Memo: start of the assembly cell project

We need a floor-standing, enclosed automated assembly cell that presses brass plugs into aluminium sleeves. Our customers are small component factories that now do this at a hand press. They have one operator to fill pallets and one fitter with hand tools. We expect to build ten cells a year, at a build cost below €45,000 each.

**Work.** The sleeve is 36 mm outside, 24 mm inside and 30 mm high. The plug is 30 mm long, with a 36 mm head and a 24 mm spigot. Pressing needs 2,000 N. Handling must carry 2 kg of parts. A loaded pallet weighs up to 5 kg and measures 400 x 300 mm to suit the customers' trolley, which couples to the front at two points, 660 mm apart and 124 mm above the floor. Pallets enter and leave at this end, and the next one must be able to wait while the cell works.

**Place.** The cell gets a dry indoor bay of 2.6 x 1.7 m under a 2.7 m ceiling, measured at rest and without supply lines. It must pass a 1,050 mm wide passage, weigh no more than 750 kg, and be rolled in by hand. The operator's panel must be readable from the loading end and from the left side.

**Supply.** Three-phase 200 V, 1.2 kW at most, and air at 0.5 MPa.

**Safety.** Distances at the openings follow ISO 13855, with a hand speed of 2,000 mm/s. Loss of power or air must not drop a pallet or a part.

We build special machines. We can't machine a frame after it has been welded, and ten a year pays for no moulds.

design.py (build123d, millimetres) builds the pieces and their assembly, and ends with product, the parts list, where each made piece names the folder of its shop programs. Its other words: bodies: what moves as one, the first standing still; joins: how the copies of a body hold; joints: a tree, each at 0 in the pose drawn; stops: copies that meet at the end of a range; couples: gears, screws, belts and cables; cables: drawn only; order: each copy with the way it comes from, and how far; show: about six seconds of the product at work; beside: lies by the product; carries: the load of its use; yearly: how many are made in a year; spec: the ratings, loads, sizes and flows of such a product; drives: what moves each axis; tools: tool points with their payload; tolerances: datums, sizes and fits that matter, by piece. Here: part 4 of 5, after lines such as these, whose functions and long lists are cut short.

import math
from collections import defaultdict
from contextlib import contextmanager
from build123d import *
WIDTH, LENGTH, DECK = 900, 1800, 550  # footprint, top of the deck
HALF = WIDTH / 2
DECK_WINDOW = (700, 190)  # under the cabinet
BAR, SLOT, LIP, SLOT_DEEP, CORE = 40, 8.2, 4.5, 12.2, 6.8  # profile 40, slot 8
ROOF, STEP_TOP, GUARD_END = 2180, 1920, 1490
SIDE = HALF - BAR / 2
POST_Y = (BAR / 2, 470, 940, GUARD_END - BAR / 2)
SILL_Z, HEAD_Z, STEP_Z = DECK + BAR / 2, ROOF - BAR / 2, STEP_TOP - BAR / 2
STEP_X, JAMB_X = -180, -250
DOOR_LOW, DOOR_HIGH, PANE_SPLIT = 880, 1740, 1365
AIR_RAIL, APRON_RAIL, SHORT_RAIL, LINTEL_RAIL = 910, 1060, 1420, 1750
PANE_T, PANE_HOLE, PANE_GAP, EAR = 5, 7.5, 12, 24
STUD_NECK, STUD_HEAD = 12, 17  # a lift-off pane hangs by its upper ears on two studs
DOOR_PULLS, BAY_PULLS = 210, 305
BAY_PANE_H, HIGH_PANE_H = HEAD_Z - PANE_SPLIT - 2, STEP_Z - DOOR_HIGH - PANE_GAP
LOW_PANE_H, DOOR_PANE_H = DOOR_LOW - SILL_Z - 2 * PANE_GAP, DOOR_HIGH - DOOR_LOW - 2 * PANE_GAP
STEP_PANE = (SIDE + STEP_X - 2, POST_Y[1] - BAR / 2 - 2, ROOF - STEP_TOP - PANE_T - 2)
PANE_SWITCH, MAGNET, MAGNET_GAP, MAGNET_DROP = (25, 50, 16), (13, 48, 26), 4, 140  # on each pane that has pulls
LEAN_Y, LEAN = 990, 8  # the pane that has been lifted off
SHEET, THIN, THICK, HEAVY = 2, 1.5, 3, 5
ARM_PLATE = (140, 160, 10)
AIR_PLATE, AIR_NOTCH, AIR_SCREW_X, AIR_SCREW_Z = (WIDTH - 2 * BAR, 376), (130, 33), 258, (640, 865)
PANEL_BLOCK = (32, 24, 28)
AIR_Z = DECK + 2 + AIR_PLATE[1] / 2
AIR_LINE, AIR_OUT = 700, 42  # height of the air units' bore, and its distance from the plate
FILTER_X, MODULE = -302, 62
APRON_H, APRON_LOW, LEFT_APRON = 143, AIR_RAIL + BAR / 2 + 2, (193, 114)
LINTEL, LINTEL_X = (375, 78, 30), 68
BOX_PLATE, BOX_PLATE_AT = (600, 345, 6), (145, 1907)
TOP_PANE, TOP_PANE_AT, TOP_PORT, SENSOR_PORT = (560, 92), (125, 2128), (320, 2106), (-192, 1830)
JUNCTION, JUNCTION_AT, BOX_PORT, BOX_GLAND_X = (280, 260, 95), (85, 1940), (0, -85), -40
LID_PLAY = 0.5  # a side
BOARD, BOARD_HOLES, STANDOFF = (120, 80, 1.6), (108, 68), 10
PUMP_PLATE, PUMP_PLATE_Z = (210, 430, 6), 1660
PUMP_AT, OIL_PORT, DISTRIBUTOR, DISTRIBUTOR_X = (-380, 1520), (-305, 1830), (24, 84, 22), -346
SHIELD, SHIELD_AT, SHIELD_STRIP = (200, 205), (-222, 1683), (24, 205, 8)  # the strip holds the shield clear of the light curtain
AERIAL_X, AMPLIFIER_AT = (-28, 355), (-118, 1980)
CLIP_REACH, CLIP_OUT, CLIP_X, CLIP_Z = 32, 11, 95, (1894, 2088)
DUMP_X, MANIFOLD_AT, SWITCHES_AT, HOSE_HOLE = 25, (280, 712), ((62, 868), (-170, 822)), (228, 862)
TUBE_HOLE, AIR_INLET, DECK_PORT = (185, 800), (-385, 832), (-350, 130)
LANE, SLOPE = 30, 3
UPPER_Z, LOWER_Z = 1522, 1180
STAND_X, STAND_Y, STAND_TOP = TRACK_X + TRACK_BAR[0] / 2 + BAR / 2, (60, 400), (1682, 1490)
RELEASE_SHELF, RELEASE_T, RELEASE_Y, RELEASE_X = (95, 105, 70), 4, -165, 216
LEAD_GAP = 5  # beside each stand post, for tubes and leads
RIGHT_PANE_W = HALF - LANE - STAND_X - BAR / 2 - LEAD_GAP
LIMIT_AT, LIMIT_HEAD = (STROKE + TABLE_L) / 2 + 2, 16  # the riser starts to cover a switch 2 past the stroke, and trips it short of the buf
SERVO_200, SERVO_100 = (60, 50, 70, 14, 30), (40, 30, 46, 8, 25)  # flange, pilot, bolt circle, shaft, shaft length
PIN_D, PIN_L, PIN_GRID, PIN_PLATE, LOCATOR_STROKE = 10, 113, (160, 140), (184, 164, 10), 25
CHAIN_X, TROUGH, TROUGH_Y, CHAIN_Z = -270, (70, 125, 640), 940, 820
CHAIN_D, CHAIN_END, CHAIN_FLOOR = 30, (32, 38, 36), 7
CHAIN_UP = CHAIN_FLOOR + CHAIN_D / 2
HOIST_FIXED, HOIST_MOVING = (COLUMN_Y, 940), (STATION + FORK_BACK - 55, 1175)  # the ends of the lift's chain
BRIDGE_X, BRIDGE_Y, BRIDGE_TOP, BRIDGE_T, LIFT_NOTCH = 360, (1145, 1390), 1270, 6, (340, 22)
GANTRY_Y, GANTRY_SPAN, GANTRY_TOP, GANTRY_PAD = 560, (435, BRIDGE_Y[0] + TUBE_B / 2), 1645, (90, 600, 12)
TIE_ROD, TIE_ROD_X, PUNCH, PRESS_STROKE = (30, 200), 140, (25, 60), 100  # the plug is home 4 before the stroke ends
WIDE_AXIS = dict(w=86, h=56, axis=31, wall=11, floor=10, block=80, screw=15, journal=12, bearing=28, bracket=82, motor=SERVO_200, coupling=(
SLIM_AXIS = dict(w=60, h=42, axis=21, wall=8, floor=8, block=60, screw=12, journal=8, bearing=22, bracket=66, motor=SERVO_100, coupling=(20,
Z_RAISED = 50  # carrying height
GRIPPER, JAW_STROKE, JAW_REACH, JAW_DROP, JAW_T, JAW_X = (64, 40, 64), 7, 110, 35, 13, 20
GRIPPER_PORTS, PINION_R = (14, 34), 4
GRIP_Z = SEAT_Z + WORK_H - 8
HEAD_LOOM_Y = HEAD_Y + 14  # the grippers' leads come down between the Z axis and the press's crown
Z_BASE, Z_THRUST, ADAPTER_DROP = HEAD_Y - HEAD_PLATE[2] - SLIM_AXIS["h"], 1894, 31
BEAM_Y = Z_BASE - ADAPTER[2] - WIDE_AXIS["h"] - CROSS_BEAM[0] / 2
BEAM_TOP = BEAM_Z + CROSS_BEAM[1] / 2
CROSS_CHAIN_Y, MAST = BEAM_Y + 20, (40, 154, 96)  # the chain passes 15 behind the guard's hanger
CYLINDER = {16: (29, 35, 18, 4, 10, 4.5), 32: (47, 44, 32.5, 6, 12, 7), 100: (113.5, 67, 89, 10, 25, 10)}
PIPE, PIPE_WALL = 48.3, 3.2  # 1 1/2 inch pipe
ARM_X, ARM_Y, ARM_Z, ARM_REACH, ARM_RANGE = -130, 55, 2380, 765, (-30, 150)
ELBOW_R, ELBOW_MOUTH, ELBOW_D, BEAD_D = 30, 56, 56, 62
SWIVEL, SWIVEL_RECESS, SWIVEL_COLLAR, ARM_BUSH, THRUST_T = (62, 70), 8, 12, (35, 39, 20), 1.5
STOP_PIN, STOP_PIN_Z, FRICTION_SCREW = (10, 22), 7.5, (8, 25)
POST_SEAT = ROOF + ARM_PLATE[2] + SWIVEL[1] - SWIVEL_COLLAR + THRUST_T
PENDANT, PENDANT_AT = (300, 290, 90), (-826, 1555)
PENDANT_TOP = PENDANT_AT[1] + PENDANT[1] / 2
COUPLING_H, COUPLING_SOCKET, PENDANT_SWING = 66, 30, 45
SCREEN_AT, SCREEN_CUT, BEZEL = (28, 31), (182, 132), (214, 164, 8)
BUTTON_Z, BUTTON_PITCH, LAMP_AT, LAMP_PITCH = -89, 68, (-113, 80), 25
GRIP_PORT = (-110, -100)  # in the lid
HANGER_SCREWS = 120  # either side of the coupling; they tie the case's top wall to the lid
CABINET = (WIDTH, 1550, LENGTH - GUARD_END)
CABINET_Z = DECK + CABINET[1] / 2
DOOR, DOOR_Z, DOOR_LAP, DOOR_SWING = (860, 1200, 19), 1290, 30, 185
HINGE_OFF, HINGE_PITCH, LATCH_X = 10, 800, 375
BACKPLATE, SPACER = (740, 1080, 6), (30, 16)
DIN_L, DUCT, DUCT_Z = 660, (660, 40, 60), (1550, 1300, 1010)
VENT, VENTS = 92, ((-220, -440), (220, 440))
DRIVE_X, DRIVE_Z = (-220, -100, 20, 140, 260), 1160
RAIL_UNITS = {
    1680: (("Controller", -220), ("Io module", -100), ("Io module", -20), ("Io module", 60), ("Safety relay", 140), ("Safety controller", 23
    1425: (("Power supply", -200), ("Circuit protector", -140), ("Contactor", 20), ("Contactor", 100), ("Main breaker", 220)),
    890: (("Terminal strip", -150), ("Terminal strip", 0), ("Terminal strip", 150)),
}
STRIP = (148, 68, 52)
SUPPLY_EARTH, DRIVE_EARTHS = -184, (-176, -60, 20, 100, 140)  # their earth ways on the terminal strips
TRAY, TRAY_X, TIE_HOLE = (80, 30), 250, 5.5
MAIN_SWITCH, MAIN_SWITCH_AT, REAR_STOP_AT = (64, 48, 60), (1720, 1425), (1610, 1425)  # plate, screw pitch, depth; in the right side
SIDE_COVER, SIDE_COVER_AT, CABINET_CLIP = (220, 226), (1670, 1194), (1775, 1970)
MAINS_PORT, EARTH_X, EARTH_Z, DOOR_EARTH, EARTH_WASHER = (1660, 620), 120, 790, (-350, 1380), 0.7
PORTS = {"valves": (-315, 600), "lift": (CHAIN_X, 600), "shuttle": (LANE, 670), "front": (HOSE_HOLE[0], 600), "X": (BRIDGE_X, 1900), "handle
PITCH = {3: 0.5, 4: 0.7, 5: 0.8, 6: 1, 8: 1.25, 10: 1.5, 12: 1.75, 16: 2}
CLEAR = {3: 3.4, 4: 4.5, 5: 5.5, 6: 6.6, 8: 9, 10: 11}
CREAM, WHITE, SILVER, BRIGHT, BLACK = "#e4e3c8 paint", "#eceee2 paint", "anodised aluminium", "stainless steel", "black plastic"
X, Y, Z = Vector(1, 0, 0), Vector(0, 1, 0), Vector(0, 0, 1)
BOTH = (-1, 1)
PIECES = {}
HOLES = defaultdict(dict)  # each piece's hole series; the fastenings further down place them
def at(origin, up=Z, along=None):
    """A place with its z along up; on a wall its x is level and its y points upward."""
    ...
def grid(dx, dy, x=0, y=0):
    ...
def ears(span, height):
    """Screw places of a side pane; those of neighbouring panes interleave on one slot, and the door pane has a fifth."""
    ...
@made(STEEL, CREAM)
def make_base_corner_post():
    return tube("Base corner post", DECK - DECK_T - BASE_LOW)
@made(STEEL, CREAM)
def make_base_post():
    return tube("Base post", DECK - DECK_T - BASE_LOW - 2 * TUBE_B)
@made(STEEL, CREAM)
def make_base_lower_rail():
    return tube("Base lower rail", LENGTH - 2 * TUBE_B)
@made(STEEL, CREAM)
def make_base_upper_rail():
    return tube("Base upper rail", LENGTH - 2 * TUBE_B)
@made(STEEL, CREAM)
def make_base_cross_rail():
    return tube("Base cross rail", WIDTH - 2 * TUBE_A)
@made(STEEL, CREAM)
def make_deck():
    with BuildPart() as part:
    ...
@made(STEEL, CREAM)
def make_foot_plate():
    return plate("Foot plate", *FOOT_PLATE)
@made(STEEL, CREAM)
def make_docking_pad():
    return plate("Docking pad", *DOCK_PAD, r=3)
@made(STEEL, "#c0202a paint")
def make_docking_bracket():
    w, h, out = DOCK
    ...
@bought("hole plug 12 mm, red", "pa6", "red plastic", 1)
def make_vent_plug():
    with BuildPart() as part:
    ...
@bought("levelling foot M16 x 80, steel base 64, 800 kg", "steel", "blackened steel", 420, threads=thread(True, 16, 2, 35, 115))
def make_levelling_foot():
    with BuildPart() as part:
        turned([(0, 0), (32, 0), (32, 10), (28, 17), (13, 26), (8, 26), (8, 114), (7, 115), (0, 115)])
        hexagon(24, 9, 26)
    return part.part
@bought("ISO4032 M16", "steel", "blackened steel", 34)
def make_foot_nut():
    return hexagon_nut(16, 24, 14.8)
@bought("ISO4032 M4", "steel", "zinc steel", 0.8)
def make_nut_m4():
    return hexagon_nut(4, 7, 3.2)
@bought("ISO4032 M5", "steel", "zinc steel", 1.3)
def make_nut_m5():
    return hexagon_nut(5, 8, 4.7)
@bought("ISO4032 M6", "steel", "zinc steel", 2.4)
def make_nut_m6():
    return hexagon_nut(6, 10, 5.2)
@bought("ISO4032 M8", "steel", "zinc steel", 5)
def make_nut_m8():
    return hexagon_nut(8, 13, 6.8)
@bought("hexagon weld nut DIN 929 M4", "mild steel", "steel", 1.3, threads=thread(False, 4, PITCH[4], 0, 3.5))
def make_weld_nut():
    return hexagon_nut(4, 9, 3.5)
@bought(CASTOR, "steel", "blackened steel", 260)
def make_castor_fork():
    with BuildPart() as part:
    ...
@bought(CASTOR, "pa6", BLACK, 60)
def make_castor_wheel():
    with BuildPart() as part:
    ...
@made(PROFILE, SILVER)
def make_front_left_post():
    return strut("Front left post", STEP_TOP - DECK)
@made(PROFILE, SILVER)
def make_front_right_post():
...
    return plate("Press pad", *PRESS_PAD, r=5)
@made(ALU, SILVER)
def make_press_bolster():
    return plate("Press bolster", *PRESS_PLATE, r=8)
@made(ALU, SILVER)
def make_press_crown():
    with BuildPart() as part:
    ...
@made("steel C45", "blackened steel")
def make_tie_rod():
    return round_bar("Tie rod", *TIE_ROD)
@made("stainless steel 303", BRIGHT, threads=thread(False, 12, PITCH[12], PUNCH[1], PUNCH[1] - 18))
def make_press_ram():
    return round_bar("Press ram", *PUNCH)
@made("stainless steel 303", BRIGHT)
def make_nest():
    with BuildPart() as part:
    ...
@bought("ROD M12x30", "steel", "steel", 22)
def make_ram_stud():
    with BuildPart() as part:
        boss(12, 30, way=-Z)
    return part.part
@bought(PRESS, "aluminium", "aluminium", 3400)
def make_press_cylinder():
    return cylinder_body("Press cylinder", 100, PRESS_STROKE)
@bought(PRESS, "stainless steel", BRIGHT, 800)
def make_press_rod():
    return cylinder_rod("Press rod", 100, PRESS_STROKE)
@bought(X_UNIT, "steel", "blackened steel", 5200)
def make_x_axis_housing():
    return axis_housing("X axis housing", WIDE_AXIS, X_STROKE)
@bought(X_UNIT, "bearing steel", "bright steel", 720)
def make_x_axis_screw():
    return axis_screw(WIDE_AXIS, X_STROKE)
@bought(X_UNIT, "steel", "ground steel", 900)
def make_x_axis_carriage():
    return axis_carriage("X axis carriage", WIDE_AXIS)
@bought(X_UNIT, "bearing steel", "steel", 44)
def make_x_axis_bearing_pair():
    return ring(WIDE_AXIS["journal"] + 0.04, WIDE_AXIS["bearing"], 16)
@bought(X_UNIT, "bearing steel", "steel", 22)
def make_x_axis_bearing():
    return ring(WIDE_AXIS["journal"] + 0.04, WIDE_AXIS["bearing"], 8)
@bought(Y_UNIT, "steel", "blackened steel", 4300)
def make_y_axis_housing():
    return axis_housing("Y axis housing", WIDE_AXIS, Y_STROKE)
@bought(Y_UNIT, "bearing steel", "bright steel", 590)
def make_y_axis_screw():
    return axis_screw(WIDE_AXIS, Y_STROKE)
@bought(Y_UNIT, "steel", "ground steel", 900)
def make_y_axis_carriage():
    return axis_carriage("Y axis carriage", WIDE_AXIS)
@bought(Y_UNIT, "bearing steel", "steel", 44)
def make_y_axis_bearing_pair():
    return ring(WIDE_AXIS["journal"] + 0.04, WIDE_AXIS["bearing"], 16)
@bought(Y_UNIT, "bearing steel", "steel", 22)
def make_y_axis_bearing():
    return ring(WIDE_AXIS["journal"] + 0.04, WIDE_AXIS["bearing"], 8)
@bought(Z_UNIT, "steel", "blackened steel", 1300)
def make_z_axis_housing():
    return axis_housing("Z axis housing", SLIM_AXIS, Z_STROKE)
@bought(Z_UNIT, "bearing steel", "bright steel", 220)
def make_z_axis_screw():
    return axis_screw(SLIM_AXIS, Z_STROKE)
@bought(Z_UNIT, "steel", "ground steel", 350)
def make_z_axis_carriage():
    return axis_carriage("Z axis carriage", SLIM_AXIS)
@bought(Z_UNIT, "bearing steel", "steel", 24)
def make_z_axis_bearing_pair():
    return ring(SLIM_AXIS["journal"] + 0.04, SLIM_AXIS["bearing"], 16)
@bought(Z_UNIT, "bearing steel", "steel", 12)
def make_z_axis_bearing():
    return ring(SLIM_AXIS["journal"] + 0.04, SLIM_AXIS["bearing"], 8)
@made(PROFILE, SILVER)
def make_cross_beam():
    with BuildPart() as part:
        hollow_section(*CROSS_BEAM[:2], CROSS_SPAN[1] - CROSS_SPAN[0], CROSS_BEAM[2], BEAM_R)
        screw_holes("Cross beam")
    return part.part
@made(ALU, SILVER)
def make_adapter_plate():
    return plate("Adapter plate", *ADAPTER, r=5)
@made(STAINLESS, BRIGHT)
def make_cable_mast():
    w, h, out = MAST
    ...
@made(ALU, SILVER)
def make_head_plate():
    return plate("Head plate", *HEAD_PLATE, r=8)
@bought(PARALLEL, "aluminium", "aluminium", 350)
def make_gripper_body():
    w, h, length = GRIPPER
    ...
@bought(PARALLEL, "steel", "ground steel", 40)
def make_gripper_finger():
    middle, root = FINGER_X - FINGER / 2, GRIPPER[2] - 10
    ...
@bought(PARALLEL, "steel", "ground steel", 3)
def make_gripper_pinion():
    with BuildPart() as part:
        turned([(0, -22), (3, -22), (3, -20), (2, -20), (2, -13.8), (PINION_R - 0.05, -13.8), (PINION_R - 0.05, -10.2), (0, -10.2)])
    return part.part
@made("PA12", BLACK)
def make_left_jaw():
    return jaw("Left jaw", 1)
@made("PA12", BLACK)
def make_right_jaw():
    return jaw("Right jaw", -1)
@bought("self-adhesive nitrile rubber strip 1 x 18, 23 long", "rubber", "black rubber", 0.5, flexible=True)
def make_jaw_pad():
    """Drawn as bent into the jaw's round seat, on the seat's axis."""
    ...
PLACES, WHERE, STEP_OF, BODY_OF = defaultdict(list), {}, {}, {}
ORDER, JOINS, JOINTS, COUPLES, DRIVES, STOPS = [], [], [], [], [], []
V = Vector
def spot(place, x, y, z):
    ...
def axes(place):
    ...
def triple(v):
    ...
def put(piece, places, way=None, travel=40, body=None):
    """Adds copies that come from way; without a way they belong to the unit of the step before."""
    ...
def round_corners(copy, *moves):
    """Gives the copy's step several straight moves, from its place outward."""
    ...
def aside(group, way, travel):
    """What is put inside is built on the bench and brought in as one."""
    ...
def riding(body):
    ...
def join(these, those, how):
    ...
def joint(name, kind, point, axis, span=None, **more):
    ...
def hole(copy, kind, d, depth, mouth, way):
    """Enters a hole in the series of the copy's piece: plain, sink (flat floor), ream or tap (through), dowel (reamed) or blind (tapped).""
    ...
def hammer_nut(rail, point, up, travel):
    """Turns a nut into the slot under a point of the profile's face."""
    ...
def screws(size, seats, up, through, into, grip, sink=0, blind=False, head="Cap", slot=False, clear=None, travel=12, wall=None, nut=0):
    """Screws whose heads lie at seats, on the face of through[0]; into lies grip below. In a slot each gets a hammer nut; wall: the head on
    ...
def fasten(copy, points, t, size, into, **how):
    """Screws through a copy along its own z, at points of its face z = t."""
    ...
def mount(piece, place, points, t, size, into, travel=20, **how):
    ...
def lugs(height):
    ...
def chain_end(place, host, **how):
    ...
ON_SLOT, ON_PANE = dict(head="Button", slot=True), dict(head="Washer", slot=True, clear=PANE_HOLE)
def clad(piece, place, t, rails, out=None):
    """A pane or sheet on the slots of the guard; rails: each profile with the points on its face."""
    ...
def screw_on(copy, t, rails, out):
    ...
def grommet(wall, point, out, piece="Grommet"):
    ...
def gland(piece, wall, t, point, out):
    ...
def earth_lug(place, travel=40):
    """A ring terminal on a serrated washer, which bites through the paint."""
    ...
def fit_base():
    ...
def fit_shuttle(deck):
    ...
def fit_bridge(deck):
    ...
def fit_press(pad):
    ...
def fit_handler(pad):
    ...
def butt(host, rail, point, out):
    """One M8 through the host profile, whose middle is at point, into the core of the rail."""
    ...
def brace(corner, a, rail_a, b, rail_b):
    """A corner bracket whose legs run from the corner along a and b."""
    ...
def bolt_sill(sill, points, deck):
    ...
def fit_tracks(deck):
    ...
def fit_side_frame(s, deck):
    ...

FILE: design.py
def fit_guard(deck):
    """Returns the guard's members by name, for the covers and units that are screwed to their slots."""
    left, left_head, bay = fit_side_frame(-1, deck)
    right, right_head, _ = fit_side_frame(1, deck)
    g = {"left": left, "right": right, "left head": left_head, "right head": right_head, "step side": bay[-1]}
    inner, y = HALF - BAR, POST_Y[0]
    across = lambda piece, x, z, y=y, way=-Y: put(piece, at((x, y, z), X), way, 45)
    g["sill"] = across("Front sill", -inner, SILL_Z)
    bolt_sill(g["sill"], [(x, y) for x in (-330, 60, 330)], deck)
    g["apron"] = across("Cross rail", -inner, APRON_RAIL)
    g["jamb"] = put("Jamb", at((JAMB_X, y, APRON_RAIL + BAR / 2)), Z)
    butt(g["apron"], g["jamb"], (JAMB_X, y, APRON_RAIL), -Z)
    g["air"] = across("Cross rail", -inner, AIR_RAIL)
    short = across("Short rail", -inner, SHORT_RAIL)
    g["lintel"] = across("Lintel rail", JAMB_X + BAR / 2, LINTEL_RAIL)
    g["step"] = across("Step rail", -inner, STEP_Z)
    for rail, z in ((g["air"], AIR_RAIL), (g["apron"], APRON_RAIL), (short, SHORT_RAIL), (g["step"], STEP_Z)):
        butt(left[0], rail, (-SIDE, y, z), -X)
    for rail, z in ((g["air"], AIR_RAIL), (g["apron"], APRON_RAIL), (g["lintel"], LINTEL_RAIL)):
        butt(right[0], rail, (SIDE, y, z), X)
    for n, s in enumerate(BOTH, 1):
        brace((LANE + s * STAND_X, BAR, APRON_RAIL - BAR / 2), -Y, g["apron"], -Z, f"Stand front post-{n}")
    butt(g["jamb"], short, (JAMB_X, y, SHORT_RAIL), X)
    butt(g["jamb"], g["lintel"], (JAMB_X, y, LINTEL_RAIL), -X)
    butt(g["step"], g["jamb"], (JAMB_X, y, STEP_Z), Z)
    g["corner"] = put("Top corner post", at((STEP_X, y, STEP_TOP)), Z)
    butt(g["step"], g["corner"], (STEP_X, y, STEP_Z), -Z)
    for k in (3, 1):
        g["roof"] = across("Roof rail", -inner, HEAD_Z, POST_Y[k], Z)
        for s, posts in zip(BOTH, (left, right)):
            brace((s * inner, POST_Y[k], ROOF - BAR), X * -s, g["roof"], -Z, posts[k])
    hanger = put("Top hanger", at((STEP_X, POST_Y[1], STEP_TOP - BAR)), -Y)
    butt(g["roof"], hanger, (STEP_X, POST_Y[1], HEAD_Z), Z)
    low, g["top side"] = put("Bay rail", [at((STEP_X, BAR, z), Y) for z in (STEP_Z, HEAD_Z)], X, 45)
    butt(hanger, low, (STEP_X, POST_Y[1], STEP_Z), Y)
    butt(g["corner"], g["top side"], (STEP_X, y, HEAD_Z), -Y)
    brace((STEP_X, BAR, STEP_TOP), Y, low, Z, g["corner"])
    brace((STEP_X, POST_Y[1] - BAR / 2, ROOF - BAR), -Y, g["top side"], -Z, hanger)
    g["top"] = across("Top front rail", STEP_X + BAR / 2, HEAD_Z)
    brace((STEP_X + BAR / 2, y, ROOF - BAR), X, g["top"], -Z, g["corner"])
    brace((inner, y, ROOF - BAR), -X, g["top"], -Z, right[0])
    tray = clad("Cable tray", at((TRAY_X, (POST_Y[1] + POST_Y[3]) / 2, ROOF - BAR), -Z), SHEET, {f"Roof rail-{n}": [(TRAY_X, POST_Y[k], ROOF - BAR)] for n, k in ((1, 3), (2, 1))})
    chain_end(at((PORTS["handler"][0], BEAM_Y, ROOF - BAR - SHEET), -Z, Y), tray, nut=SHEET)
    return g


def fit_cabinet_sides(left, right):
    outside = lambda y, z: at((HALF, y, z), X)
    inside = lambda y, z: at((HALF - THIN, y, z), -X)
    hole(right, "plain", 12, THIN, inside(*MAIN_SWITCH_AT).position, X)
    body, face = put("Main switch body", inside(*MAIN_SWITCH_AT), -X, 200), put("Main switch handle", outside(*MAIN_SWITCH_AT), X)
    screws((4, 16), [spot(WHERE[face], u, v, 6) for u, v in grid(MAIN_SWITCH[1], MAIN_SWITCH[1])], X, [face, right], body, 6 + THIN)
    hole(right, "plain", 22.3, THIN, inside(*REAR_STOP_AT).position, X)
    put("Emergency stop body", outside(*REAR_STOP_AT), X)
    put("Emergency stop head", outside(*REAR_STOP_AT))
    put("Stop contact block", inside(*REAR_STOP_AT), -X, 200)
    mount("Cabinet side cover", at((-HALF, *SIDE_COVER_AT), -X), grid(SIDE_COVER[0] - 24, SIDE_COVER[1] - 24), THIN, (4, 8), left, head="Button", nut=THIN)
    clip = put("Cable clip", at((THIN - HALF, *CABINET_CLIP), X, -Y), X)
    screws((6, 12), [V(-HALF, *CABINET_CLIP)], -X, [left], clip, THIN, head="Button", nut=3)
    for copy in (clip, list(WHERE)[-1]):  # clip and nut come up through the door's opening
        round_corners(copy, X * 200, -Z * 300, Y * 200)


def fit_cabinet(deck):
    w, h, deep = CABINET
    wall, face, hinge = GUARD_END + THIN, LENGTH + 1 + DOOR[2], V(-DOOR[0] / 2 - HINGE_OFF, LENGTH + HINGE_OFF, DOOR_Z)
    corners = grid(BACKPLATE[0] - 40, BACKPLATE[1] - 40)
    with aside("cabinet", Y, 40):
        shell = put("Cabinet shell", at((0, GUARD_END, CABINET_Z), Y), Y)
        spacers = put("Plate spacer", [at((-u, wall, DOOR_Z + v), Y) for u, v in corners], Y)
        sides = [put(piece, at((s * (HALF - THIN), GUARD_END + deep / 2, CABINET_Z), X * s), X * s) for s, piece in zip(BOTH, ("Cabinet left side", "Cabinet right side"))]
        frame = put("Cabinet frame", at((0, LENGTH - THIN, CABINET_Z), Y), Y)
        join(shell, [*spacers, *sides, frame], "weld")
        join(frame, sides, "weld")
        knuckles = [at(hinge + Z * s * HINGE_PITCH / 2) for s in BOTH]
        join(put("Hinge pin half", knuckles, Y), frame, "weld")
    screws((8, 16), [V(x, y, DECK + THIN) for x, y in grid(DECK_WINDOW[0] + 50, DECK_WINDOW[1], 0, GUARD_END + deep / 2 - 20)], Z, [shell], deck, THIN, travel=260)
    lug = earth_lug(at((EARTH_X, wall + 30, DECK + THIN), Z, Y), 260)
    screws((6, 12), [WHERE[lug].position + Z], Z, [lug, shell], deck, 1 + EARTH_WASHER + THIN, travel=260)
    for x, z in PORTS.values():
        grommet(shell, V(x, wall, z), Y, "Cabinet grommet")
    gland("Mains gland", sides[1], THIN, V(HALF, *MAINS_PORT), X)
    fit_cabinet_sides(*sides)
    front = wall + SPACER[1] + BACKPLATE[2]
    on_plate = lambda x, z: at((x, front, z), Y)
    with aside("mounting plate", Y, deep):
        panel = put("Mounting plate", at((0, wall + SPACER[1], DOOR_Z), Y), Y)
        lug = earth_lug(at((EARTH_X, front, EARTH_Z), Y, Z))
        screws((6, 16), [WHERE[lug].position + Y], Y, [lug], panel, 1 + EARTH_WASHER, nut=BACKPLATE[2])
        for z in DUCT_Z:
            mount("Wiring duct", on_plate(0, z), grid(DUCT[0] - 100, 0), 2, (4, 8), panel, head="Button")
        for z, units in RAIL_UNITS.items():
            rail = mount("Din rail", on_plate(0, z), grid(DIN_L - 30, 0) + [(0, 0)], 1, (4, 8), panel, head="Button")
            for piece, x in units:
                join(put(piece, on_plate(x, z), X, DIN_L / 2 + 80 - x), rail, "clamp")
        for x in DRIVE_X:
            mount("Servo drive", on_plate(x, DRIVE_Z), lugs(150), 3, (4, 8), panel)
    for corner, spacer in zip(corners, spacers):
        fasten(panel, [corner], BACKPLATE[2], (8, 16), spacer)
    with riding("cabinet door"):
        with aside("cabinet door", Y, 40):
            door = put("Cabinet door", at((0, face, DOOR_Z), -Y), Y)
            join(put("Hinge door half", knuckles, -X), door, "weld")
            stud = at((DOOR_EARTH[0], face - THIN, DOOR_EARTH[1]), -Y, -Z)
            join(put("Earth stud", stud, -Y), door, "weld")
            put("Nut m6", WHERE[earth_lug(stud * Pos(0, 0, 1))] * Pos(0, 0, 1), -Y)
            seat = V(LATCH_X, face, DOOR_Z)
            hole(door, "plain", 22.3, THIN, seat, -Y)
            latch = [put("Latch housing", at(seat, Y), Y), put("Latch knob", at(seat, Y), body="door latch")]
            put("Latch nut", at(seat - Y * THIN, -Y), -Y)
            put("Latch cam", at(seat, Y) * Rot(0, 0, -90), -Y, 10, "door latch")
            for u, v in VENTS:
                fan = put("Cabinet fan", at((u, face - THIN, DOOR_Z + v), -Y), -Y)
                grille = put("Filter grille", at((u, face, DOOR_Z + v), Y), Y)
                screws((4, 20), [spot(WHERE[grille], x, y, 8) for x, y in grid(82.5, 82.5)], Y, [grille, door], fan, 8 + THIN)
        ORDER[-1] = {"put": ["@cabinet door"], "path": [[0, 0, 30], [0, 80, 0]]}
        joint("door latch", "hinge", seat, Y, (0, 90), holds_by=latch)  # drawn unlatched; latched at 90
    joint("cabinet door", "hinge", hinge, Z, (0, DOOR_SWING), lifts_off=True, holds_by="hand")
    STOPS.append({"joint": "cabinet door", "at": DOOR_SWING, "between": [door, sides[0]]})


def fit_air_units(sheet):
    on_plate = lambda x, z, out=0: at((x, -SHEET - out, z), -Y)
    hanging = lambda x, drop: at((x, -SHEET - AIR_OUT, AIR_LINE - drop), -Z)
    unit = put("Service unit", on_plate(FILTER_X, AIR_LINE), -Y)
    put("Filter bowl", [hanging(FILTER_X + k * MODULE, 22) for k in (0, 1)])
    put("Drain cock", [hanging(FILTER_X + k * MODULE, 128) for k in (0, 1)])
    put("Filter indicator", [at((FILTER_X + k * MODULE, -SHEET - AIR_OUT, AIR_LINE + 22)) for k in (0, 1)])
    put("Regulator knob", hanging(FILTER_X + 2 * MODULE, 22))
    put("Gauge", on_plate(FILTER_X + 2 * MODULE, AIR_LINE, AIR_OUT + 26.5))
    put("Line switch", at((FILTER_X + 2.7 * MODULE, -SHEET - AIR_OUT, AIR_LINE + 22)))
    fasten(unit, [(k * MODULE, 84) for k in (0.5, 2.7)], 3, (5, 12), sheet, nut=SHEET)
    valve = put("Dump valve", on_plate(DUMP_X, AIR_LINE), -Y)
    put("Dump solenoid", on_plate(DUMP_X, AIR_LINE))
    put("Silencer", hanging(DUMP_X - 22, 35))
    fasten(valve, grid(104, 0, 0, -24), 3, (5, 12), sheet, nut=SHEET)
    for x, z in SWITCHES_AT:
        mount("Pressure switch", on_plate(x, z) * Rot(0, 0, 90), lugs(50), 3, (4, 10), sheet, nut=SHEET)
    valves = put("Front manifold", on_plate(*MANIFOLD_AT), -Y, 20)
    put("Manifold knob", WHERE[valves] * Pos(-21, 124, 56))
    fasten(valves, lugs(212), 3, (4, 10), sheet, nut=SHEET)
    for port in (HOSE_HOLE, TUBE_HOLE):
        grommet(sheet, on_plate(*port).position, -Y)
    gland("Air inlet", sheet, SHEET, on_plate(*AIR_INLET).position, -Y)


def fit_air_plate(g):
    inner = HALF - BAR
    blocks = {V(s * (inner - BAR / 2), -SHEET, z): mount("Panel block", at((s * inner, POST_Y[0], z), X * -s, -Y), [(0, 0)], PANEL_BLOCK[2], (6, 16), g[side][0], sink=PANEL_BLOCK[2] - 6, slot=True)
              for s, side in zip(BOTH, ("left", "right")) for z in AIR_SCREW_Z}
    with aside("air plate", -Y, 40):
        sheet = put("Air plate", at((0, 0, AIR_Z), -Y), -Y)
        fit_air_units(sheet)
    screw_on(sheet, SHEET, {g["sill"]: [(0, 0, SILL_Z)], g["air"]: [(k * AIR_SCREW_X, 0, AIR_RAIL) for k in (-1, 0, 1)]}, -Y)
    for seat, block in blocks.items():
        screws((6, 12), [seat], -Y, [sheet], block, SHEET, head="Button")
    clad("Apron", at(((JAMB_X + inner) / 2, 0, APRON_LOW + APRON_H / 2), -Y), SHEET, {g["apron"]: [(x, 0, APRON_RAIL) for x in (JAMB_X + 25, (JAMB_X + inner) / 2, inner - 25)]})
    clad("Left apron", at((JAMB_X - 2 - LEFT_APRON[0] / 2, 0, APRON_LOW + LEFT_APRON[1] / 2), -Y), SHEET, {g["left"][0]: [(-SIDE, 0, APRON_LOW + h) for h in (18, LEFT_APRON[1] - 18)]})
    switch = put("Release switch", at((RELEASE_X, -SHEET, APRON_RAIL), -Y, Z), -Y)
    screws((6, 16), [spot(WHERE[switch], u, v, 3) for u, v in lugs(30)], -Y, ["Apron-1", switch], g["apron"], SHEET + 3, **ON_SLOT)


def close_case(case, piece, size, top=()):
    """Drops the lid into the case's mouth and screws it from both sides; top: the screws' places in the top wall of a case that hangs by it."""
    (w, h, deep), place = size, WHERE[case]
    u, v, out = axes(place)
    walls = [(u * s, [(s * w / 2, e * (h / 2 - 20)) for e in BOTH]) for s in BOTH] + [(v, [(x, h / 2) for x in top])]
    rows = [(side, [spot(place, x, y, deep - 14) for x, y in points]) for side, points in walls if points]
    with aside(piece.lower(), out, 30):
        cover = put(piece, place * Pos(0, 0, deep) * Rot(0, 180, 0), out)
        for side, seats in rows:
            join(put("Weld nut", [at(seat - side * (2 * SHEET + LID_PLAY), -side) for seat in seats], -side), cover, "weld")
    for side, seats in rows:
        screws((4, 8), seats, side, [case, cover], None, 2 * SHEET + LID_PLAY, head="Button")


def fit_front(g):
    x, z = BOX_PLATE_AT
    back = clad("Box plate", at((x, BAR, z), Y), BOX_PLATE[2], {g["lintel"]: [(u, BAR, LINTEL_RAIL) for u in (-120, 180)], g["right"][0]: [(SIDE, BAR, z + s * 120) for s in BOTH], g["jamb"]: [(JAMB_X, BAR, SENSOR_PORT[1])]})
    grommet(back, V(SENSOR_PORT[0], BAR + BOX_PLATE[2], SENSOR_PORT[1]), Y, "Plate grommet")
    x, z = TOP_PANE_AT
    pane = clad("Top front pane", at((x, BAR, z), Y), PANE_T, {g["top"]: [(x + k * 210, BAR, HEAD_Z) for k in (-1, 0, 1)]})
    hole(pane, "plain", 12, PANE_T, V(TOP_PORT[0], BAR, TOP_PORT[1]), Y)
    place = at((JUNCTION_AT[0], BAR, JUNCTION_AT[1]), -Y)
    box = mount("Junction box", place, grid(JUNCTION[0] - 70, JUNCTION[1] - 70), SHEET, (5, 8), back)
    hole(back, "plain", 40, BOX_PLATE[2], spot(place, *BOX_PORT, 0), Y)
    grommet(box, spot(place, *BOX_PORT, SHEET), -Y)
    grommet(box, spot(place, JUNCTION[0] / 2, BOX_PORT[1], 40), X)
    gland("Box gland", box, SHEET, spot(place, BOX_GLAND_X, -JUNCTION[1] / 2, 40), -Z)
    seats = [spot(place, u, v, SHEET) for u, v in grid(*BOARD_HOLES)]
    pillars = put("Standoff", [at(p, -Y) for p in seats], -Y)
    board = put("Sensor board", place * Pos(0, 0, SHEET + STANDOFF), -Y, 100)
    for p, pillar in zip(seats, pillars):
        hole(box, "plain", CLEAR[3], SHEET, p, Y)
        hole(back, "tap", 3, SHEET + BOX_PLATE[2], p, Y)
        screws((3, 6), [p - Y * (STANDOFF + BOARD[2])], -Y, [board], pillar, BOARD[2], clear=3.2)
    close_case(box, "Junction lid", JUNCTION)
    place = at((AMPLIFIER_AT[0], BAR, AMPLIFIER_AT[1]), -Y)
    amplifier = put("Amplifier", place, -Y)
    put("Amplifier knob", [place * Pos(s * 14, -54, 40) for s in BOTH])
    put("Amplifier display", place * Pos(0, 34, 40))
    fasten(amplifier, lugs(156), 3, (4, 8), back)
    clad("Lintel cover", at((LINTEL_X, -SHEET, LINTEL_RAIL + 16 - LINTEL[1] / 2), Y), SHEET, {g["lintel"]: [(LINTEL_X + s * 150, 0, LINTEL_RAIL) for s in BOTH]}, -Y)
    mount("Photo sensor", at((STEP_X - 12, 0, STEP_Z), -Y, Z), lugs(32), 5, (6, 16), g["step"], **ON_SLOT)
    uprights = {g["left"][0]: -SIDE, g["jamb"]: JAMB_X}
    sheet = clad("Pump plate", at(((JAMB_X - SIDE) / 2, 0, PUMP_PLATE_Z), -Y), PUMP_PLATE[2], {post: [(u, 0, PUMP_PLATE_Z + s * 195) for s in BOTH] for post, u in uprights.items()})
    edge = 25 - SHIELD[0] / 2
    strip = put("Shield strip", at((SHIELD_AT[0] + edge, -PUMP_PLATE[2], SHIELD_AT[1]), -Y), -Y, 20)
    shield = put("Splash shield", at((SHIELD_AT[0], -PUMP_PLATE[2] - SHIELD_STRIP[2], SHIELD_AT[1]), -Y), -Y, 12)
    screws((4, 20), [spot(WHERE[shield], u, v, PANE_T) for u, v in grid(0, SHIELD[1] - 40, edge)], -Y, [shield, strip], sheet, PANE_T + SHIELD_STRIP[2], head="Washer")
    grommet(sheet, V(OIL_PORT[0], -PUMP_PLATE[2], OIL_PORT[1]), -Y, "Plate grommet")
    place = at((PUMP_AT[0], -PUMP_PLATE[2], PUMP_AT[1]), -Y)
    pump = put("Lubricator pump", place, -Y)
    put("Lubricator tank", at(spot(place, 0, 60, 41)))
    put("Lubricator cap", at(spot(place, 0, 260, 41)))
    put("Lubricator gauge", place * Pos(0, 0, 94))
    fasten(pump, grid(108, 0, 0, -14), 3, (4, 8), sheet)
    mount("Oil distributor", at((DISTRIBUTOR_X, 0, STEP_Z), -Y, Z), lugs(DISTRIBUTOR[1]), 5, (6, 16), g["step"], **ON_SLOT)
    z = (APRON_RAIL + SHORT_RAIL) / 2
    clad("Left front pane", at(((JAMB_X - SIDE) / 2, 0, z), -Y), PANE_T, {post: [(u, 0, z + s * 130) for s in BOTH] for post, u in uprights.items()})
    z = (APRON_RAIL + LINTEL_RAIL) / 2 + 16
    clad("Right front pane", at((HALF - RIGHT_PANE_W / 2, 0, z), -Y), PANE_T, {g["right"][0]: [(SIDE, 0, z + s * 280) for s in BOTH], g["lintel"]: [(SIDE - 100, 0, LINTEL_RAIL)]})
    for u in AERIAL_X:
        mount("Aerial", at((u, POST_Y[0], ROOF)), grid(44, 0), 5, (6, 16), g["top"], **ON_SLOT)
    for place, rail in [(at((CLIP_X, POST_Y[0], ROOF), Z, -Y), g["top"])] + [(at((SIDE, 0, z), -Y, -X), g["right"][0]) for z in CLIP_Z]:
        mount("Cable clip", place, [(0, 0)], 3, (6, 12), rail, **ON_SLOT)


def lift_off_pane(piece, place, span, pitch):
    """A pane with two pulls, and the magnet for its switch."""
    out, (u, v) = axes(place)[2], (BAR / 2 + PANE_SWITCH[2] + MAGNET_GAP + (MAGNET[0] - span) / 2, -MAGNET_DROP)
    with aside(f"{piece.lower()} {len(PLACES[piece]) + 1}", out, 30):
        pane = put(piece, place, out)
        join(put("Pull", [place * Pos(x, 0, PANE_T) for x, _ in grid(pitch, 0)], out, 25), pane, "snap")
        fasten(pane, grid(0, MAGNET[1] - 16, u, v), PANE_T, (4, 12), put("Pane magnet", place * Pos(u, v, -MAGNET[2]), -out), head="Button")
    return pane


def fit_panes(g):
    def glaze(piece, s, bay, z, height, pulls=0):
        place, span = at((s * HALF, (POST_Y[bay] + POST_Y[bay + 1]) / 2, z), X * s), POST_Y[bay + 1] - POST_Y[bay]
        posts = g["left" if s < 0 else "right"][bay:bay + 2][::s]
        if pulls:
            mount("Pane switch", at(spot(place, (BAR - span) / 2, -MAGNET_DROP, -BAR / 2), Y * s), lugs(PANE_SWITCH[1]), 5, (6, 16), posts[0], 120, **ON_SLOT)
            for post, (u, v) in zip(posts, [ear for ear in ears(span, height) if ear[1] > 0]):
                point = spot(place, u, v - (EAR + STUD_NECK) / 2, 0)
                hammer_nut(post, point, X * s, 12)
                put("Hanging stud", at(point, X * s), X * s, 15)
        if piece:
            pane = lift_off_pane(piece, place, span, pulls) if pulls else put(piece, place, X * s, 15)
            if pulls:  # lifted over the studs' heads
                round_corners(pane, Z * 3, X * 30 * s)
            screw_on(pane, PANE_T, {post: [spot(place, u, v, 0) for u, v in ears(span, height) if u * e > 0] for post, e in zip(posts, BOTH)}, X * s)

    glaze("Low pane", -1, 0, (SILL_Z + DOOR_LOW) / 2, LOW_PANE_H)
    glaze("Door pane", -1, 0, (DOOR_LOW + DOOR_HIGH) / 2, DOOR_PANE_H, DOOR_PULLS)
    glaze("High pane", -1, 0, STEP_Z - HIGH_PANE_H / 2, HIGH_PANE_H)
    for e in BOTH:
        z = PANE_SPLIT + e * (2 + BAY_PANE_H / 2)
        glaze("Front bay pane", 1, 0, z, BAY_PANE_H)
        for s in BOTH:
            glaze("Rear bay pane", s, 2, z, BAY_PANE_H)
            glaze("Access pane" if max(s, e) > 0 else None, s, 1, z, BAY_PANE_H, BAY_PULLS)
    wall, back, z = STEP_X - BAR / 2, POST_Y[1] - BAR / 2, ROOF - STEP_PANE[2] / 2
    heights = (STEP_TOP + 40, ROOF - 70)
    clad("Step roof pane", at((STEP_PANE[0] / 2 - HALF, STEP_PANE[1] / 2, STEP_TOP)), PANE_T, {g["step side"]: [(-SIDE, y, STEP_TOP) for y in (90, back - 60)], g["step"]: [(JAMB_X - 40, POST_Y[0], STEP_TOP)]})
    clad("Step front pane", at(((STEP_PANE[0] - PANE_T) / 2 - HALF, back, z), -Y), PANE_T, {g["left"][1]: [(-SIDE, back, h) for h in heights], g["roof"]: [(wall - 50, back, HEAD_Z)]})
    clad("Step side pane", at((wall, (STEP_PANE[1] - PANE_T) / 2, z), -X), PANE_T, {g["corner"]: [(wall, POST_Y[0], h) for h in heights], g["top side"]: [(wall, back - 60, HEAD_Z)]})
    clad("Front roof pane", at((wall, 0, ROOF)), PANE_T, {g["right head"]: [(SIDE, y, ROOF) for y in (90, back - 50)], g["top side"]: [(STEP_X, y, ROOF) for y in (210, back - 50)]})
    middle = (POST_Y[1] + GUARD_END) / 2 + 1
    clad("Rear roof pane", at((0, middle, ROOF)), PANE_T, {g[name]: [(s * SIDE, middle + y, ROOF) for y in (-430, 0, 430)] for s, name in zip(BOTH, ("left head", "right head"))})
    lean = math.radians(LEAN)
    rise = V(math.sin(lean), 0, math.cos(lean))
    first = len(WHERE)
    lift_off_pane("Access pane", at((-HALF - PANE_T - rise.X * BAY_PANE_H / 2, LEAN_Y, rise.Z * BAY_PANE_H / 2), rise.cross(Y), -Y), POST_Y[2] - POST_Y[1], BAY_PULLS)
    return list(WHERE)[first:]


def fit_pendant(top):
    x, z = PENDANT_AT
    face = ARM_Y - PENDANT[2] / 2
    front = lambda u, v, out=0: at((x + u, face - out, z + v), -Y)
    behind = lambda u, v: V(x + u, face + SHEET, z + v)
    case = put("Pendant case", at((x, face, z), Y), -Z)
    hole(case, "plain", 30, 5, WHERE[top].position, -Z)
    screws((6, 10), [spot(WHERE[top], u, v, -SHEET) for u, v in grid(80, 32)], -Z, [case], top, SHEET)
    screen = put("Touch panel", front(*SCREEN_AT), -Y, 50)
    join([put(piece, front(*SCREEN_AT, BEZEL[2] - 1)) for piece in ("Touch overlay", "Touch screen")], screen, "glue")
    screws((4, 8), [behind(u, v) for u, v in grid(BEZEL[0] - 11, BEZEL[1] - 11, *SCREEN_AT)], Y, [case], screen, SHEET)
    for k, (body, head) in enumerate((("Key switch body", "Key switch key"), ("Start button body", "Start button cap"), ("Emergency stop body", "Emergency stop head")), -1):
        u = SCREEN_AT[0] + k * BUTTON_PITCH
        hole(case, "plain", 22.3, SHEET, behind(u, BUTTON_Z), -Y)  # IEC 60947-5-1
        put(body, front(u, BUTTON_Z), -Y)
        put(head, front(u, BUTTON_Z))
        put(("Mode contact block", "Contact block", "Stop contact block")[k + 1], at(behind(u, BUTTON_Z), Y), Y)
    for k, (u, v) in enumerate(grid(LAMP_PITCH, LAMP_PITCH, *LAMP_AT)):
        hole(case, "plain", 16.2, SHEET, behind(u, v), -Y)
        put("Red lamp" if k == 2 else "Amber lamp", front(u, v), -Y)
        put("Lamp socket", at(behind(u, v), Y), Y)
    grip = put("Enabling grip", at(front(LAMP_AT[0], 45, 32).position), -Y)
    screws((4, 8), [behind(LAMP_AT[0], s * 20) for s in BOTH], Y, [case], grip, SHEET)
    close_case(case, "Pendant lid", PENDANT, [x - WHERE[top].position.X + s * HANGER_SCREWS / 2 for s in BOTH])
    grommet("Pendant lid-1", front(*GRIP_PORT, -PENDANT[2]).position, Y)


def fit_arm(g):
    level = lambda z: V(ARM_X, ARM_Y, z)
    floor, near, far = ROOF + ARM_PLATE[2], level(ARM_Z), level(ARM_Z) - X * ARM_REACH
    with aside("arm swivel", Z, 30):
        base = put("Arm plate", at((STEP_X + (ARM_PLATE[0] - BAR) / 2, ARM_PLATE[1] / 2, ROOF)), Z)
        housing = put("Swivel housing", at(level(floor)), Z)
        join(housing, base, "weld")
        join([put("Arm bush", at(level(floor + SWIVEL_RECESS)), -Z), put("Arm bush", at(level(POST_SEAT - THRUST_T), -Z), Z)], housing, "press")
        put("Thrust washer", at(level(POST_SEAT - THRUST_T)), Z)
        with riding("panel arm"):
            with aside("arm", Z, 75):
                post = put("Arm post", at(level(POST_SEAT)), Z)
                first = put("Elbow", at(near, Y, -Z), Z)
                reach = put("Arm tube", at(near - X * ELBOW_R, -X), -X)
                second = put("Elbow", at(far, Y, X), -X)
                drop = put("Drop tube", at(far - Z * ELBOW_R, -Z), -Z)
                join(first, [post, reach], "weld")
                join(second, [reach, drop], "weld")
                radial, centre = X.rotate(Axis.Z, -ARM_RANGE[0]), level(POST_SEAT + STOP_PIN_Z)
                hole(post, "ream", STOP_PIN[0], 16, centre + radial * PIPE / 2, -radial)
                pin = put("Stop pin", at(centre + radial * (SWIVEL[0] / 2 + 1), -radial), radial, 20)
                join(pin, post, "press")
            join(put("Arm circlip", at(level(floor + SWIVEL_RECESS - 0.15), -Z), -Z, 20), post, "snap")
        waist = level((floor + SWIVEL_RECESS + POST_SEAT - THRUST_T) / 2)
        hole(housing, "tap", FRICTION_SCREW[0], 16, waist + X * SWIVEL[0] / 2, -X)
        brake = put("Friction screw", at(waist + X * (ARM_BUSH[0] / 2 - 0.025 + FRICTION_SCREW[1]), X), X, 20)
        put("Nut m8", at(waist + X * SWIVEL[0] / 2, X), X, 20)
    for rail, points in ((g["top"], [(ARM_X - 18, POST_Y[0]), (ARM_X + 56, POST_Y[0])]), (g["top side"], [(STEP_X, 60), (STEP_X, ARM_PLATE[1] - 15)])):
        screws((6, 20), [V(x, y, floor) for x, y in points], Z, [base], rail, ARM_PLATE[2], slot=True)
    joint("panel arm", "hinge", level(POST_SEAT), Z, ARM_RANGE, holds_by=[brake, post])
    STOPS.extend({"joint": "panel arm", "at": end, "between": [pin, housing]} for end in ARM_RANGE)
    with riding("panel arm"):
        seat, wall = V(far.X, ARM_Y, PENDANT_TOP), (BEAD_D + 1 - PIPE) / 2
        socket, flange = put("Swivel socket", at(seat), -Z), put("Swivel flange", at(seat), body="pendant")
        for out in (Y, -Y):  # tapped in the socket; their ends stand in the tube's wall
            head = seat + Z * (COUPLING_H - COUPLING_SOCKET / 2) + out * (PIPE / 2 + wall)
            hole(drop, "plain", 6.2, 2 * PIPE_WALL, head - out * wall, -out)
            screws((6, 12), [head], out, [], socket, 0, head="Button")
        joint("pendant", "hinge", seat, Z, (-PENDANT_SWING, PENDANT_SWING), holds_by=[socket, flange])
    with riding("pendant"):
        fit_pendant(flange)


UPPER, LOWER = Pos(LANE, 0, UPPER_Z) * Rot(-SLOPE, 0, 0), Pos(LANE, 0, LOWER_Z) * Rot(SLOPE, 0, 0)
the_deck = fit_base()
fit_shuttle(the_deck)
press_pad, gantry_pad = fit_bridge(the_deck)
fit_press(press_pad)
fit_handler(gantry_pad)
fit_tracks(the_deck)
guard = fit_guard(the_deck)
fit_cabinet(the_deck)
fit_air_plate(guard)
fit_front(guard)
lifted_pane = fit_panes(guard)
fit_arm(guard)

for piece, entry in PIECES.items():  # the tapped holes of bought units
    if "bought" in entry and (tapped := [h for h in HOLES[piece].values() if h[0] == "tap"]):
        entry["threads"] = entry.get("threads", []) + [{"male": False, "d": d, "pitch": PITCH[d], "from": triple(mouth), "to": triple(mouth + way * depth)} for _, d, depth, mouth, way in tapped]


# ================================================================ Cables and air lines
CABLES = []
LEAD_BLACK, LEAD_GREY, LEAD_ORANGE, LEAD_GREEN, WIRE_BLUE, WIRE_EARTH = "black rubber", "#84868c plastic", "#d0681c plastic", "#2c7844 plastic", "#203890 plastic", "#9cb820 plastic"
AIR_BLUE, AIR_WHITE = "#5c94dc plastic", "#dce4ec plastic"
WIRE_Y, HARNESS_Y, TRAY_Z = GUARD_END + 48, LENGTH - 80, ROOF - BAR - SHEET - CHAIN_UP
BEHIND_STANDS = STAND_Y[0] + BAR


def run(*corners, on="frame"):
    return [(on, V(corner)) for corner in corners]


def plug(copy, point, out, reach=25):
    """The last straight of a lead into a point of a copy; out is in the copy's axes."""
    return run(spot(WHERE[copy], *(V(point) + out * reach)), spot(WHERE[copy], *point), on=BODY_OF[copy])


def loom(route, k, pitch=6.5):
    """The k-th place in a round bundle along a route: one in the middle, six round it, then twelve."""
    radius, angle = (0, 0) if k == 0 else (pitch, 60 * k) if k < 7 else (2 * pitch, 30 * k)
    ways = [(b - a).normalized() for (_, a), (_, b) in zip(route, route[1:])]
    side, laid = Plane((0, 0, 0), z_dir=ways[0]).from_local_coords(X.rotate(Axis.Z, angle) * radius), []
    for (last, _), (body, corner), (following, _), a, b in zip(route[:1] + route, route, route[1:] + route[-1:], ways[:1] + ways, ways + ways[-1:]):
        mitre = side.dot(b) / (1 + a.dot(b))
        onward = side - (a + b) * mitre
        laid.append((body, corner + (side if following != body else onward if last != body else side - a * mitre)))
        side = onward
    return laid


def cable(d, finish, route):
    """Rounds the route's corners to over three diameters; where the body changes, the lead hangs in a free loop."""
    through = []
    for (last, before), (body, corner), (following, after) in zip([(None, None)] + route, route, route[1:] + [(None, None)]):
        legs = [corner - before] * (last == body) if last else []
        legs += [after - corner] * (following == body) if following else []
        a, b = legs[0].normalized(), legs[-1].normalized()
        tangent = min(3.3 * d * (a - b).length / (a + b).length, *(0.9 * leg.length for leg in legs))
        for point, way in [(corner - a * tangent, a), (corner + b * tangent, b)] if tangent > 1 else [(corner, (a + b).normalized())]:
            through.append([body, [round(c, 1) for c in point], [round(c, 3) for c in way]])
    CABLES.append({"d": d, "finish": finish, "through": through})


def port(name, y):
    """From the cabinet through a grommet of its wall, as far as y."""
    x, z = PORTS[name]
    return run((x, HARNESS_Y, z), (x, y, z))


def from_strip(way):
    x, z = 14 * way, min(RAIL_UNITS) - STRIP[1] / 2
    return run((x, WIRE_Y, z), (x, WIRE_Y, z - 40), (x, HARNESS_Y, z - 40))


def past_stand(s, z, y):
    """Forward through the gap beside a stand's front post, as far as y."""
    x = LANE + s * (STAND_X + (BAR + LEAD_GAP) / 2)
    return run((x, BEHIND_STANDS, z), (x, y, z))


def energy_chain(fixed, moving, way, straights):
    along = lambda n, *steps: run(*[spot(WHERE[f"Chain end-{n}"], 0, 0, CHAIN_UP) + way * step for step in steps], on=BODY_OF[f"Chain end-{n}"])
    cable(CHAIN_D, BLACK, along(fixed, 0, straights[0]) + along(moving, straights[1], 0))
    return along(fixed, straights[0]) + along(moving, straights[1])


def wire_cabinet():
    high, middle, low = DUCT_Z
    logic, power, strips = RAIL_UNITS

    def link(d, finish, start, ducts, end, side=1):
        """From a terminal into a duct, round the ducts' ends if there are two, and out to a terminal."""
        turn = side * (DUCT[0] / 2 + 20)
        corners = [start, (start[0], ducts[0]), *([(turn, z) for z in ducts] * (len(ducts) > 1)), (end[0], ducts[-1]), end]
        cable(d, finish, run(*[(x, WIRE_Y - 6 + 4 * (len(CABLES) % 4), z) for x, z in dict.fromkeys(corners)]))

    (y, z), strip_top, strip_foot = MAINS_PORT, strips + STRIP[1] / 2, strips - STRIP[1] / 2
    supply, load = (plug("Main switch body-1", (0, s * (MAIN_SWITCH[0] / 2 - 2), MAIN_SWITCH[2] / 2 + 6), Y * s, 135) for s in BOTH)
    cable(12, LEAD_BLACK, run((HALF + 300, y, 6), (HALF + 80, y, 6), (HALF + 80, y, z), (380, y, z), (380, y, low)) + supply)
    cable(12, LEAD_BLACK, load[::-1] + run((220, WIRE_Y + 50, high + 40), (220, WIRE_Y + 50, high - 25), (220, WIRE_Y + 22, power + 45)))
    link(4, LEAD_BLACK, (220, power - 45), [middle], (100, power - 40))
    link(4, LEAD_BLACK, (100, power + 40), [high], (20, power + 40))
    link(4, LEAD_BLACK, (220, power - 45), [middle], (-180, power - 62))
    link(4, WIRE_EARTH, (220, power + 45), [high, low], (220, strip_top))
    for x in DRIVE_X:
        link(4, LEAD_BLACK, (20, power - 40), [middle], (x, DRIVE_Z + 75))
        link(3, WIRE_BLUE, (-140, power - 45), [middle], (x - 4, DRIVE_Z + 75))  # control and brake supply
        link(4, LEAD_GREY, (256, logic - 50), [high, middle], (x + 4, DRIVE_Z + 75))  # safe stop, torque off and limited speed
    link(4, WIRE_BLUE, (-180, power + 62), [high], (-144, power + 45))
    for x, foot in ((-260, 45), (-100, 45), (-20, 45), (60, 45), (140, 50), (216, 50)):
        link(3, WIRE_BLUE, (-136, power + 45), [high], (x, logic - foot))
    for x in (20, 100):
        link(3, WIRE_BLUE, (140, logic - 50), [high], (x, power + 40))
        link(3, WIRE_BLUE, (x + 4, power + 40), [high], (220, logic - 50))  # mirror contact
    link(3, WIRE_BLUE, (224, logic - 50), [high], (144, logic - 50))
    for start, x in (((-140, power + 45), -220), ((-100, logic - 45), -140), ((-20, logic - 45), -20), ((60, logic - 45), 60), ((260, logic - 50), 180), ((264, logic - 50), -100)):
        link(4, WIRE_BLUE, start, [high, low], (x, strip_top), math.copysign(1, x))
    cable(4, LEAD_BLACK, from_strip(15) + run((330, HARNESS_Y, REAR_STOP_AT[1] - 60)) + plug("Stop contact block-1", (0, 0, 44), Z))
    nodes = [plug("Controller-1", (0, 0, 88), Z, 90)] + [plug(f"Servo drive-{n}", (6, 30 + v, 143), Z) for n in range(1, 6) for v in (6, -6)]
    for a, b in zip(nodes[::2], nodes[1::2]):
        cable(5, LEAD_GREEN, a[::-1] + b)
    cable(4, WIRE_EARTH, run((EARTH_X + 12, WIRE_Y, strip_foot), (EARTH_X + 12, WIRE_Y, EARTH_Z)) + plug("Earth lug-1", (22, 0, 3.2), X))
    cable(4, WIRE_EARTH, run((EARTH_X, WIRE_Y - 14, strip_foot), (EARTH_X, WIRE_Y - 14, strip_foot - 10)) + plug("Earth lug-2", (22, 0, 3.2), X, 10))
    ends = [plug("Earth lug-3", (22, 0, 3.2), X)] + [plug(f"Cabinet fan-{n}", (-VENT / 2, 0, 10), -X) for n in (1, 2)]
    for n, end in enumerate(ends):
        x, inside = 45 + 6 * n - DOOR[0] / 2, LENGTH + 8
        hinge = run((x, HARNESS_Y, 900), (x, HARNESS_Y + 40, 900)) + run((x, LENGTH - 30, DOOR_Z), (x, inside, DOOR_Z), (x, inside, end[0][1].Z if n else DOOR_Z + 30), on="cabinet door")
        cable(4, LEAD_BLACK if n else WIRE_EARTH, from_strip(-10 - n) + hinge + end)
    link(4, WIRE_EARTH, (-220, power - 62), [middle, low], (SUPPLY_EARTH, strip_top), -1)
    for x, way in zip(DRIVE_X, DRIVE_EARTHS):
        link(4, WIRE_EARTH, (x, DRIVE_Z - 75), [low], (way, strip_top))


def servo_leads(drive, motor, flange, length, trunk, tail=lambda end: [], out=Y, first=1):
    """Power with brake, and encoder, from a drive along a trunk to the motor's two plugs."""
    for k, (d, finish, z) in enumerate(((6, LEAD_ORANGE, -33), (5, LEAD_GREEN, 12 - length))):
        end = plug(motor, V(0, flange / 2 + 4, z) + out * (5 if out is Y else 9), out, 30)
        cable(d, finish, plug(f"Servo drive-{drive}", (6, 40 * k - 50, 143), Z, 60)[::-1] + loom(trunk, first + k) + tail(end[0][1]) + end)


def cylinder_ends(copy, size, stroke, reach=25):
    """The two ports and the reed switches' lead."""
    side, length = CYLINDER[size][0] / 2, CYLINDER[size][1] + stroke
    return [plug(copy, (0, -side - 16, z), -Y, reach) for z in (8, length - 8)] + [plug(copy, (0, -side, length / 2), -Y, reach + 16)]


def valve_ends(copy, stations, k):
    """The two ports of a manifold's station and its input socket."""
    v = 26 * (k - (stations - 1) / 2)
    return [plug(copy, point, -X, reach)[::-1] for point, reach in (((-45, v - 6, 13), 25), ((-45, v + 6, 13), 25), ((-41, v, 36), 29))]


def wire_shuttle():
    trunk = port("shuttle", GUARD_END - 40)
    servo_leads(2, "Servo motor-1", SERVO_200[0], 90, trunk)
    for n in (1, 2):
        end = plug(f"Limit switch-{n}", (0, -5, 12), -Y, 20 + 8 * n)
        cable(4, LEAD_BLACK, from_strip(n) + loom(trunk, 2 + n) + run((end[0][1].X, GUARD_END - 60, end[0][1].Z)) + end)
    end = plug("Station stop-1", (-16, 32, 25), Y)
    gap = past_stand(1, end[0][1].Z, -20)
    x, y, _ = gap[0][1]
    cable(4, LEAD_BLACK, from_strip(0) + loom(trunk, 5) + run((x, GUARD_END - 60, DECK + 50), (x, y, DECK + 50)) + gap + end)
    chain, hoist = energy_chain(4, 1, Y, (40, 80)), energy_chain(2, 3, Z, (90, 32))
    shelf, arm, rib, (back, foot), (front, heel) = chain[0][1].Z, chain[1][1].Z, hoist[0][1].X, HOIST_FIXED, HOIST_MOVING
    beside, inside = rib - 40, LANE - 70
    chain = run((CHAIN_X, 580, PORTS["lift"][1]), (CHAIN_X, 580, shelf)) + chain + run((CHAIN_X, back, arm), on="shuttle")
    hoist = run((rib, back, arm), on="shuttle") + hoist + run((rib, front, heel - 50), (inside, front, heel - 50), (inside, front, heel), on="lift")
    trunk = port("lift", 1200) + chain + run((beside, back, arm), (beside, back, foot + 170), on="shuttle")
    servo_leads(1, "Braked servo motor-1", SERVO_200[0], 125, trunk + run((beside, back, 1420), on="shuttle"), lambda end: run((end.X, back, end.Z), on="shuttle"), -X)
    for n, s in ((3, 1), (4, -1)):
        end = plug(f"Limit switch-{n}", (s * LIMIT_HEAD / 2, 0, 25), X * s)
        x, y, _ = end[0][1]
        under = foot - 60 + 8 * s  # the leads cross below the chain's fixed end, where its loop never comes
        cable(4, LEAD_BLACK, from_strip(2 - n) + loom(trunk[:-1], n) + run((beside, y - 10, under), (x, y, under), on="shuttle") + end)
    for k, (start, end) in enumerate(zip(valve_ends("Bridge manifold-1", 4, 0), cylinder_ends("Locator cylinder-1", 32, LOCATOR_STROKE))):
        down = run((-320 - 5 * k, BRIDGE_Y[0] - 85, 900), (-320 - 5 * k, BRIDGE_Y[0] - 85, PORTS["lift"][1]))
        cable(4, (AIR_BLUE, AIR_BLUE, LEAD_BLACK)[k], start + down + loom(port("lift", 900) + chain + hoist + run((inside, front, 1485), on="lift"), (0, 5, 6)[k])[1:] + end)
    (x, z), floor, flank = OIL_PORT, DECK + 50, LANE - 41
    outlet = lambda k, reach: plug("Oil distributor-1", (-DISTRIBUTOR[0] / 2 - 18, 16 * k, DISTRIBUTOR[2] / 2 + 3), -X, reach)
    start, end = plug("Lubricator pump-1", (-20, -74, 40), -Y)[::-1], outlet(2, 30)
    cable(4, AIR_WHITE, start + run(*[(-SIDE - 10, -20, point.Z) for _, point in (start[1], end[0])]) + end)
    for n in (1, 2):  # oil lines to the ball nuts
        start, end = outlet(-n, 30)[::-1], plug(f"Ball nut-{n}", (-24, 0, -5), -X, 17)
        feed = run((x, -26, z + 8 * n - 12), (x, 65, z + 8 * n - 12), (CHAIN_X - 5 * n, 65, 1400), (CHAIN_X - 5 * n, 65, floor), (CHAIN_X - 5 * n, 500, floor))
        _, y, level = end[0][1]
        if n == 1:
            way = loom(feed[-1:] + chain + run((beside, back, arm), on="shuttle"), 15)[1:] + run((beside, y + 58, arm), (flank, y + 58, arm), (flank, y + 58, level), on="shuttle")
        else:
            way = loom(feed[-1:] + chain + hoist, 9)[1:] + run((inside, front, level + 60), (flank, front, level + 60), (flank, y, level + 60), on="lift")
        cable(4, AIR_WHITE, start + feed + way + end)


def wire_handler():
    trunk = port("X", GANTRY_SPAN[1] + 30)
    servo_leads(5, "Servo motor-2", SERVO_200[0], 90, trunk)
    cable(4, LEAD_BLACK, from_strip(3) + loom(trunk, 3) + plug("X axis housing-1", (-10, 0, 2 * WIDE_AXIS["axis"]), Z, 90))
    long_chain, cross_chain = energy_chain(8, 5, -Y, (150, 128)), energy_chain(6, 7, -X, (90, 90))
    x, top, mast = PORTS["handler"][0], BEAM_TOP + CHAIN_UP, spot(WHERE["Chain end-7"], 0, 0, CHAIN_UP)
    feed = port("handler", 1400) + run((x, 1340, TRAY_Z), (x, 1250, TRAY_Z)) + long_chain + run((x, CROSS_CHAIN_Y, top), (LANE + 130, CROSS_CHAIN_Y, top), on="handler X")
    along_beam = lambda end: run((LANE + 60, BEAM_Y - 20, BEAM_TOP + 6), (end.X, BEAM_Y - 20, BEAM_TOP + 6), on="handler X")
    servo_leads(4, "Servo motor-3", SERVO_200[0], 90, feed, lambda end: along_beam(end) + run((end.X, end.Y, BEAM_TOP + 6), on="handler X"))
    end = plug("Y axis housing-1", (-10, -WIDE_AXIS["w"] / 2, 20), -Y, 16)
    cable(4, LEAD_BLACK, from_strip(4) + loom(feed, 5) + along_beam(end[0][1]) + end)
    feed += cross_chain + run(mast + X * 70, on="handler Y")
    servo_leads(3, "Small servo motor-1", SERVO_100[0], 115, feed, lambda end: run((mast.X + 80, Z_BASE, end.Z), on="handler Y"), -X, 3)
    cable(4, LEAD_BLACK, from_strip(5) + loom(feed, 6) + plug("Z axis housing-1", (-10, -SLIM_AXIS["w"] / 2, 20), -Y, 40))
    post = run((-398, POST_Y[2], 1110), (-398, POST_Y[2], TRAY_Z), (-398, 1440, TRAY_Z), (x - 50, 1440, TRAY_Z), (x - 50, 1300, TRAY_Z - 35), (x, 1300, TRAY_Z - 35))
    head = GRIP_Z + Z_RAISED + JAW_DROP
    feed += run(mast + V(110, 0, 0), mast + V(110, 60, 0), mast + V(110, 60, -85), mast + V(110, 130, -85), mast + V(110, 130, -35), on="handler Y") + run((LANE, HEAD_LOOM_Y, head + 160), (LANE, HEAD_LOOM_Y, head + 110), on="handler Z")
    for n in (1, 2):
        ends = [plug(f"Gripper body-{n}", (0, GRIPPER[1] / 2 + 10, w), Y) for w in GRIPPER_PORTS] + [plug(f"Gripper body-{n}", (16, GRIPPER[1] / 2, 24), Y, 35)]
        for k, (start, end) in enumerate(zip(valve_ends("Bridge manifold-1", 4, n + 1), ends)):
            cable(4, LEAD_BLACK, start + loom(post, 3 * n + k - 2, 4.5) + loom(feed, 3 * n + k + 4)[3:] + end)
    before, behind = BRIDGE_Y[0] - 80, BRIDGE_Y[0] + 114
    bridge = run((-300, before, 1080), (-300, before, 1290), (-300, behind, 1290), (LANE, behind, 1290), (LANE, behind, 1700))
    for k, (start, end) in enumerate(zip(valve_ends("Bridge manifold-1", 4, 1), cylinder_ends("Press cylinder-1", 100, PRESS_STROKE, 40))):
        cable((6, 6, 4)[k], (AIR_BLUE, AIR_BLUE, LEAD_BLACK)[k], start + loom(bridge, k) + end)
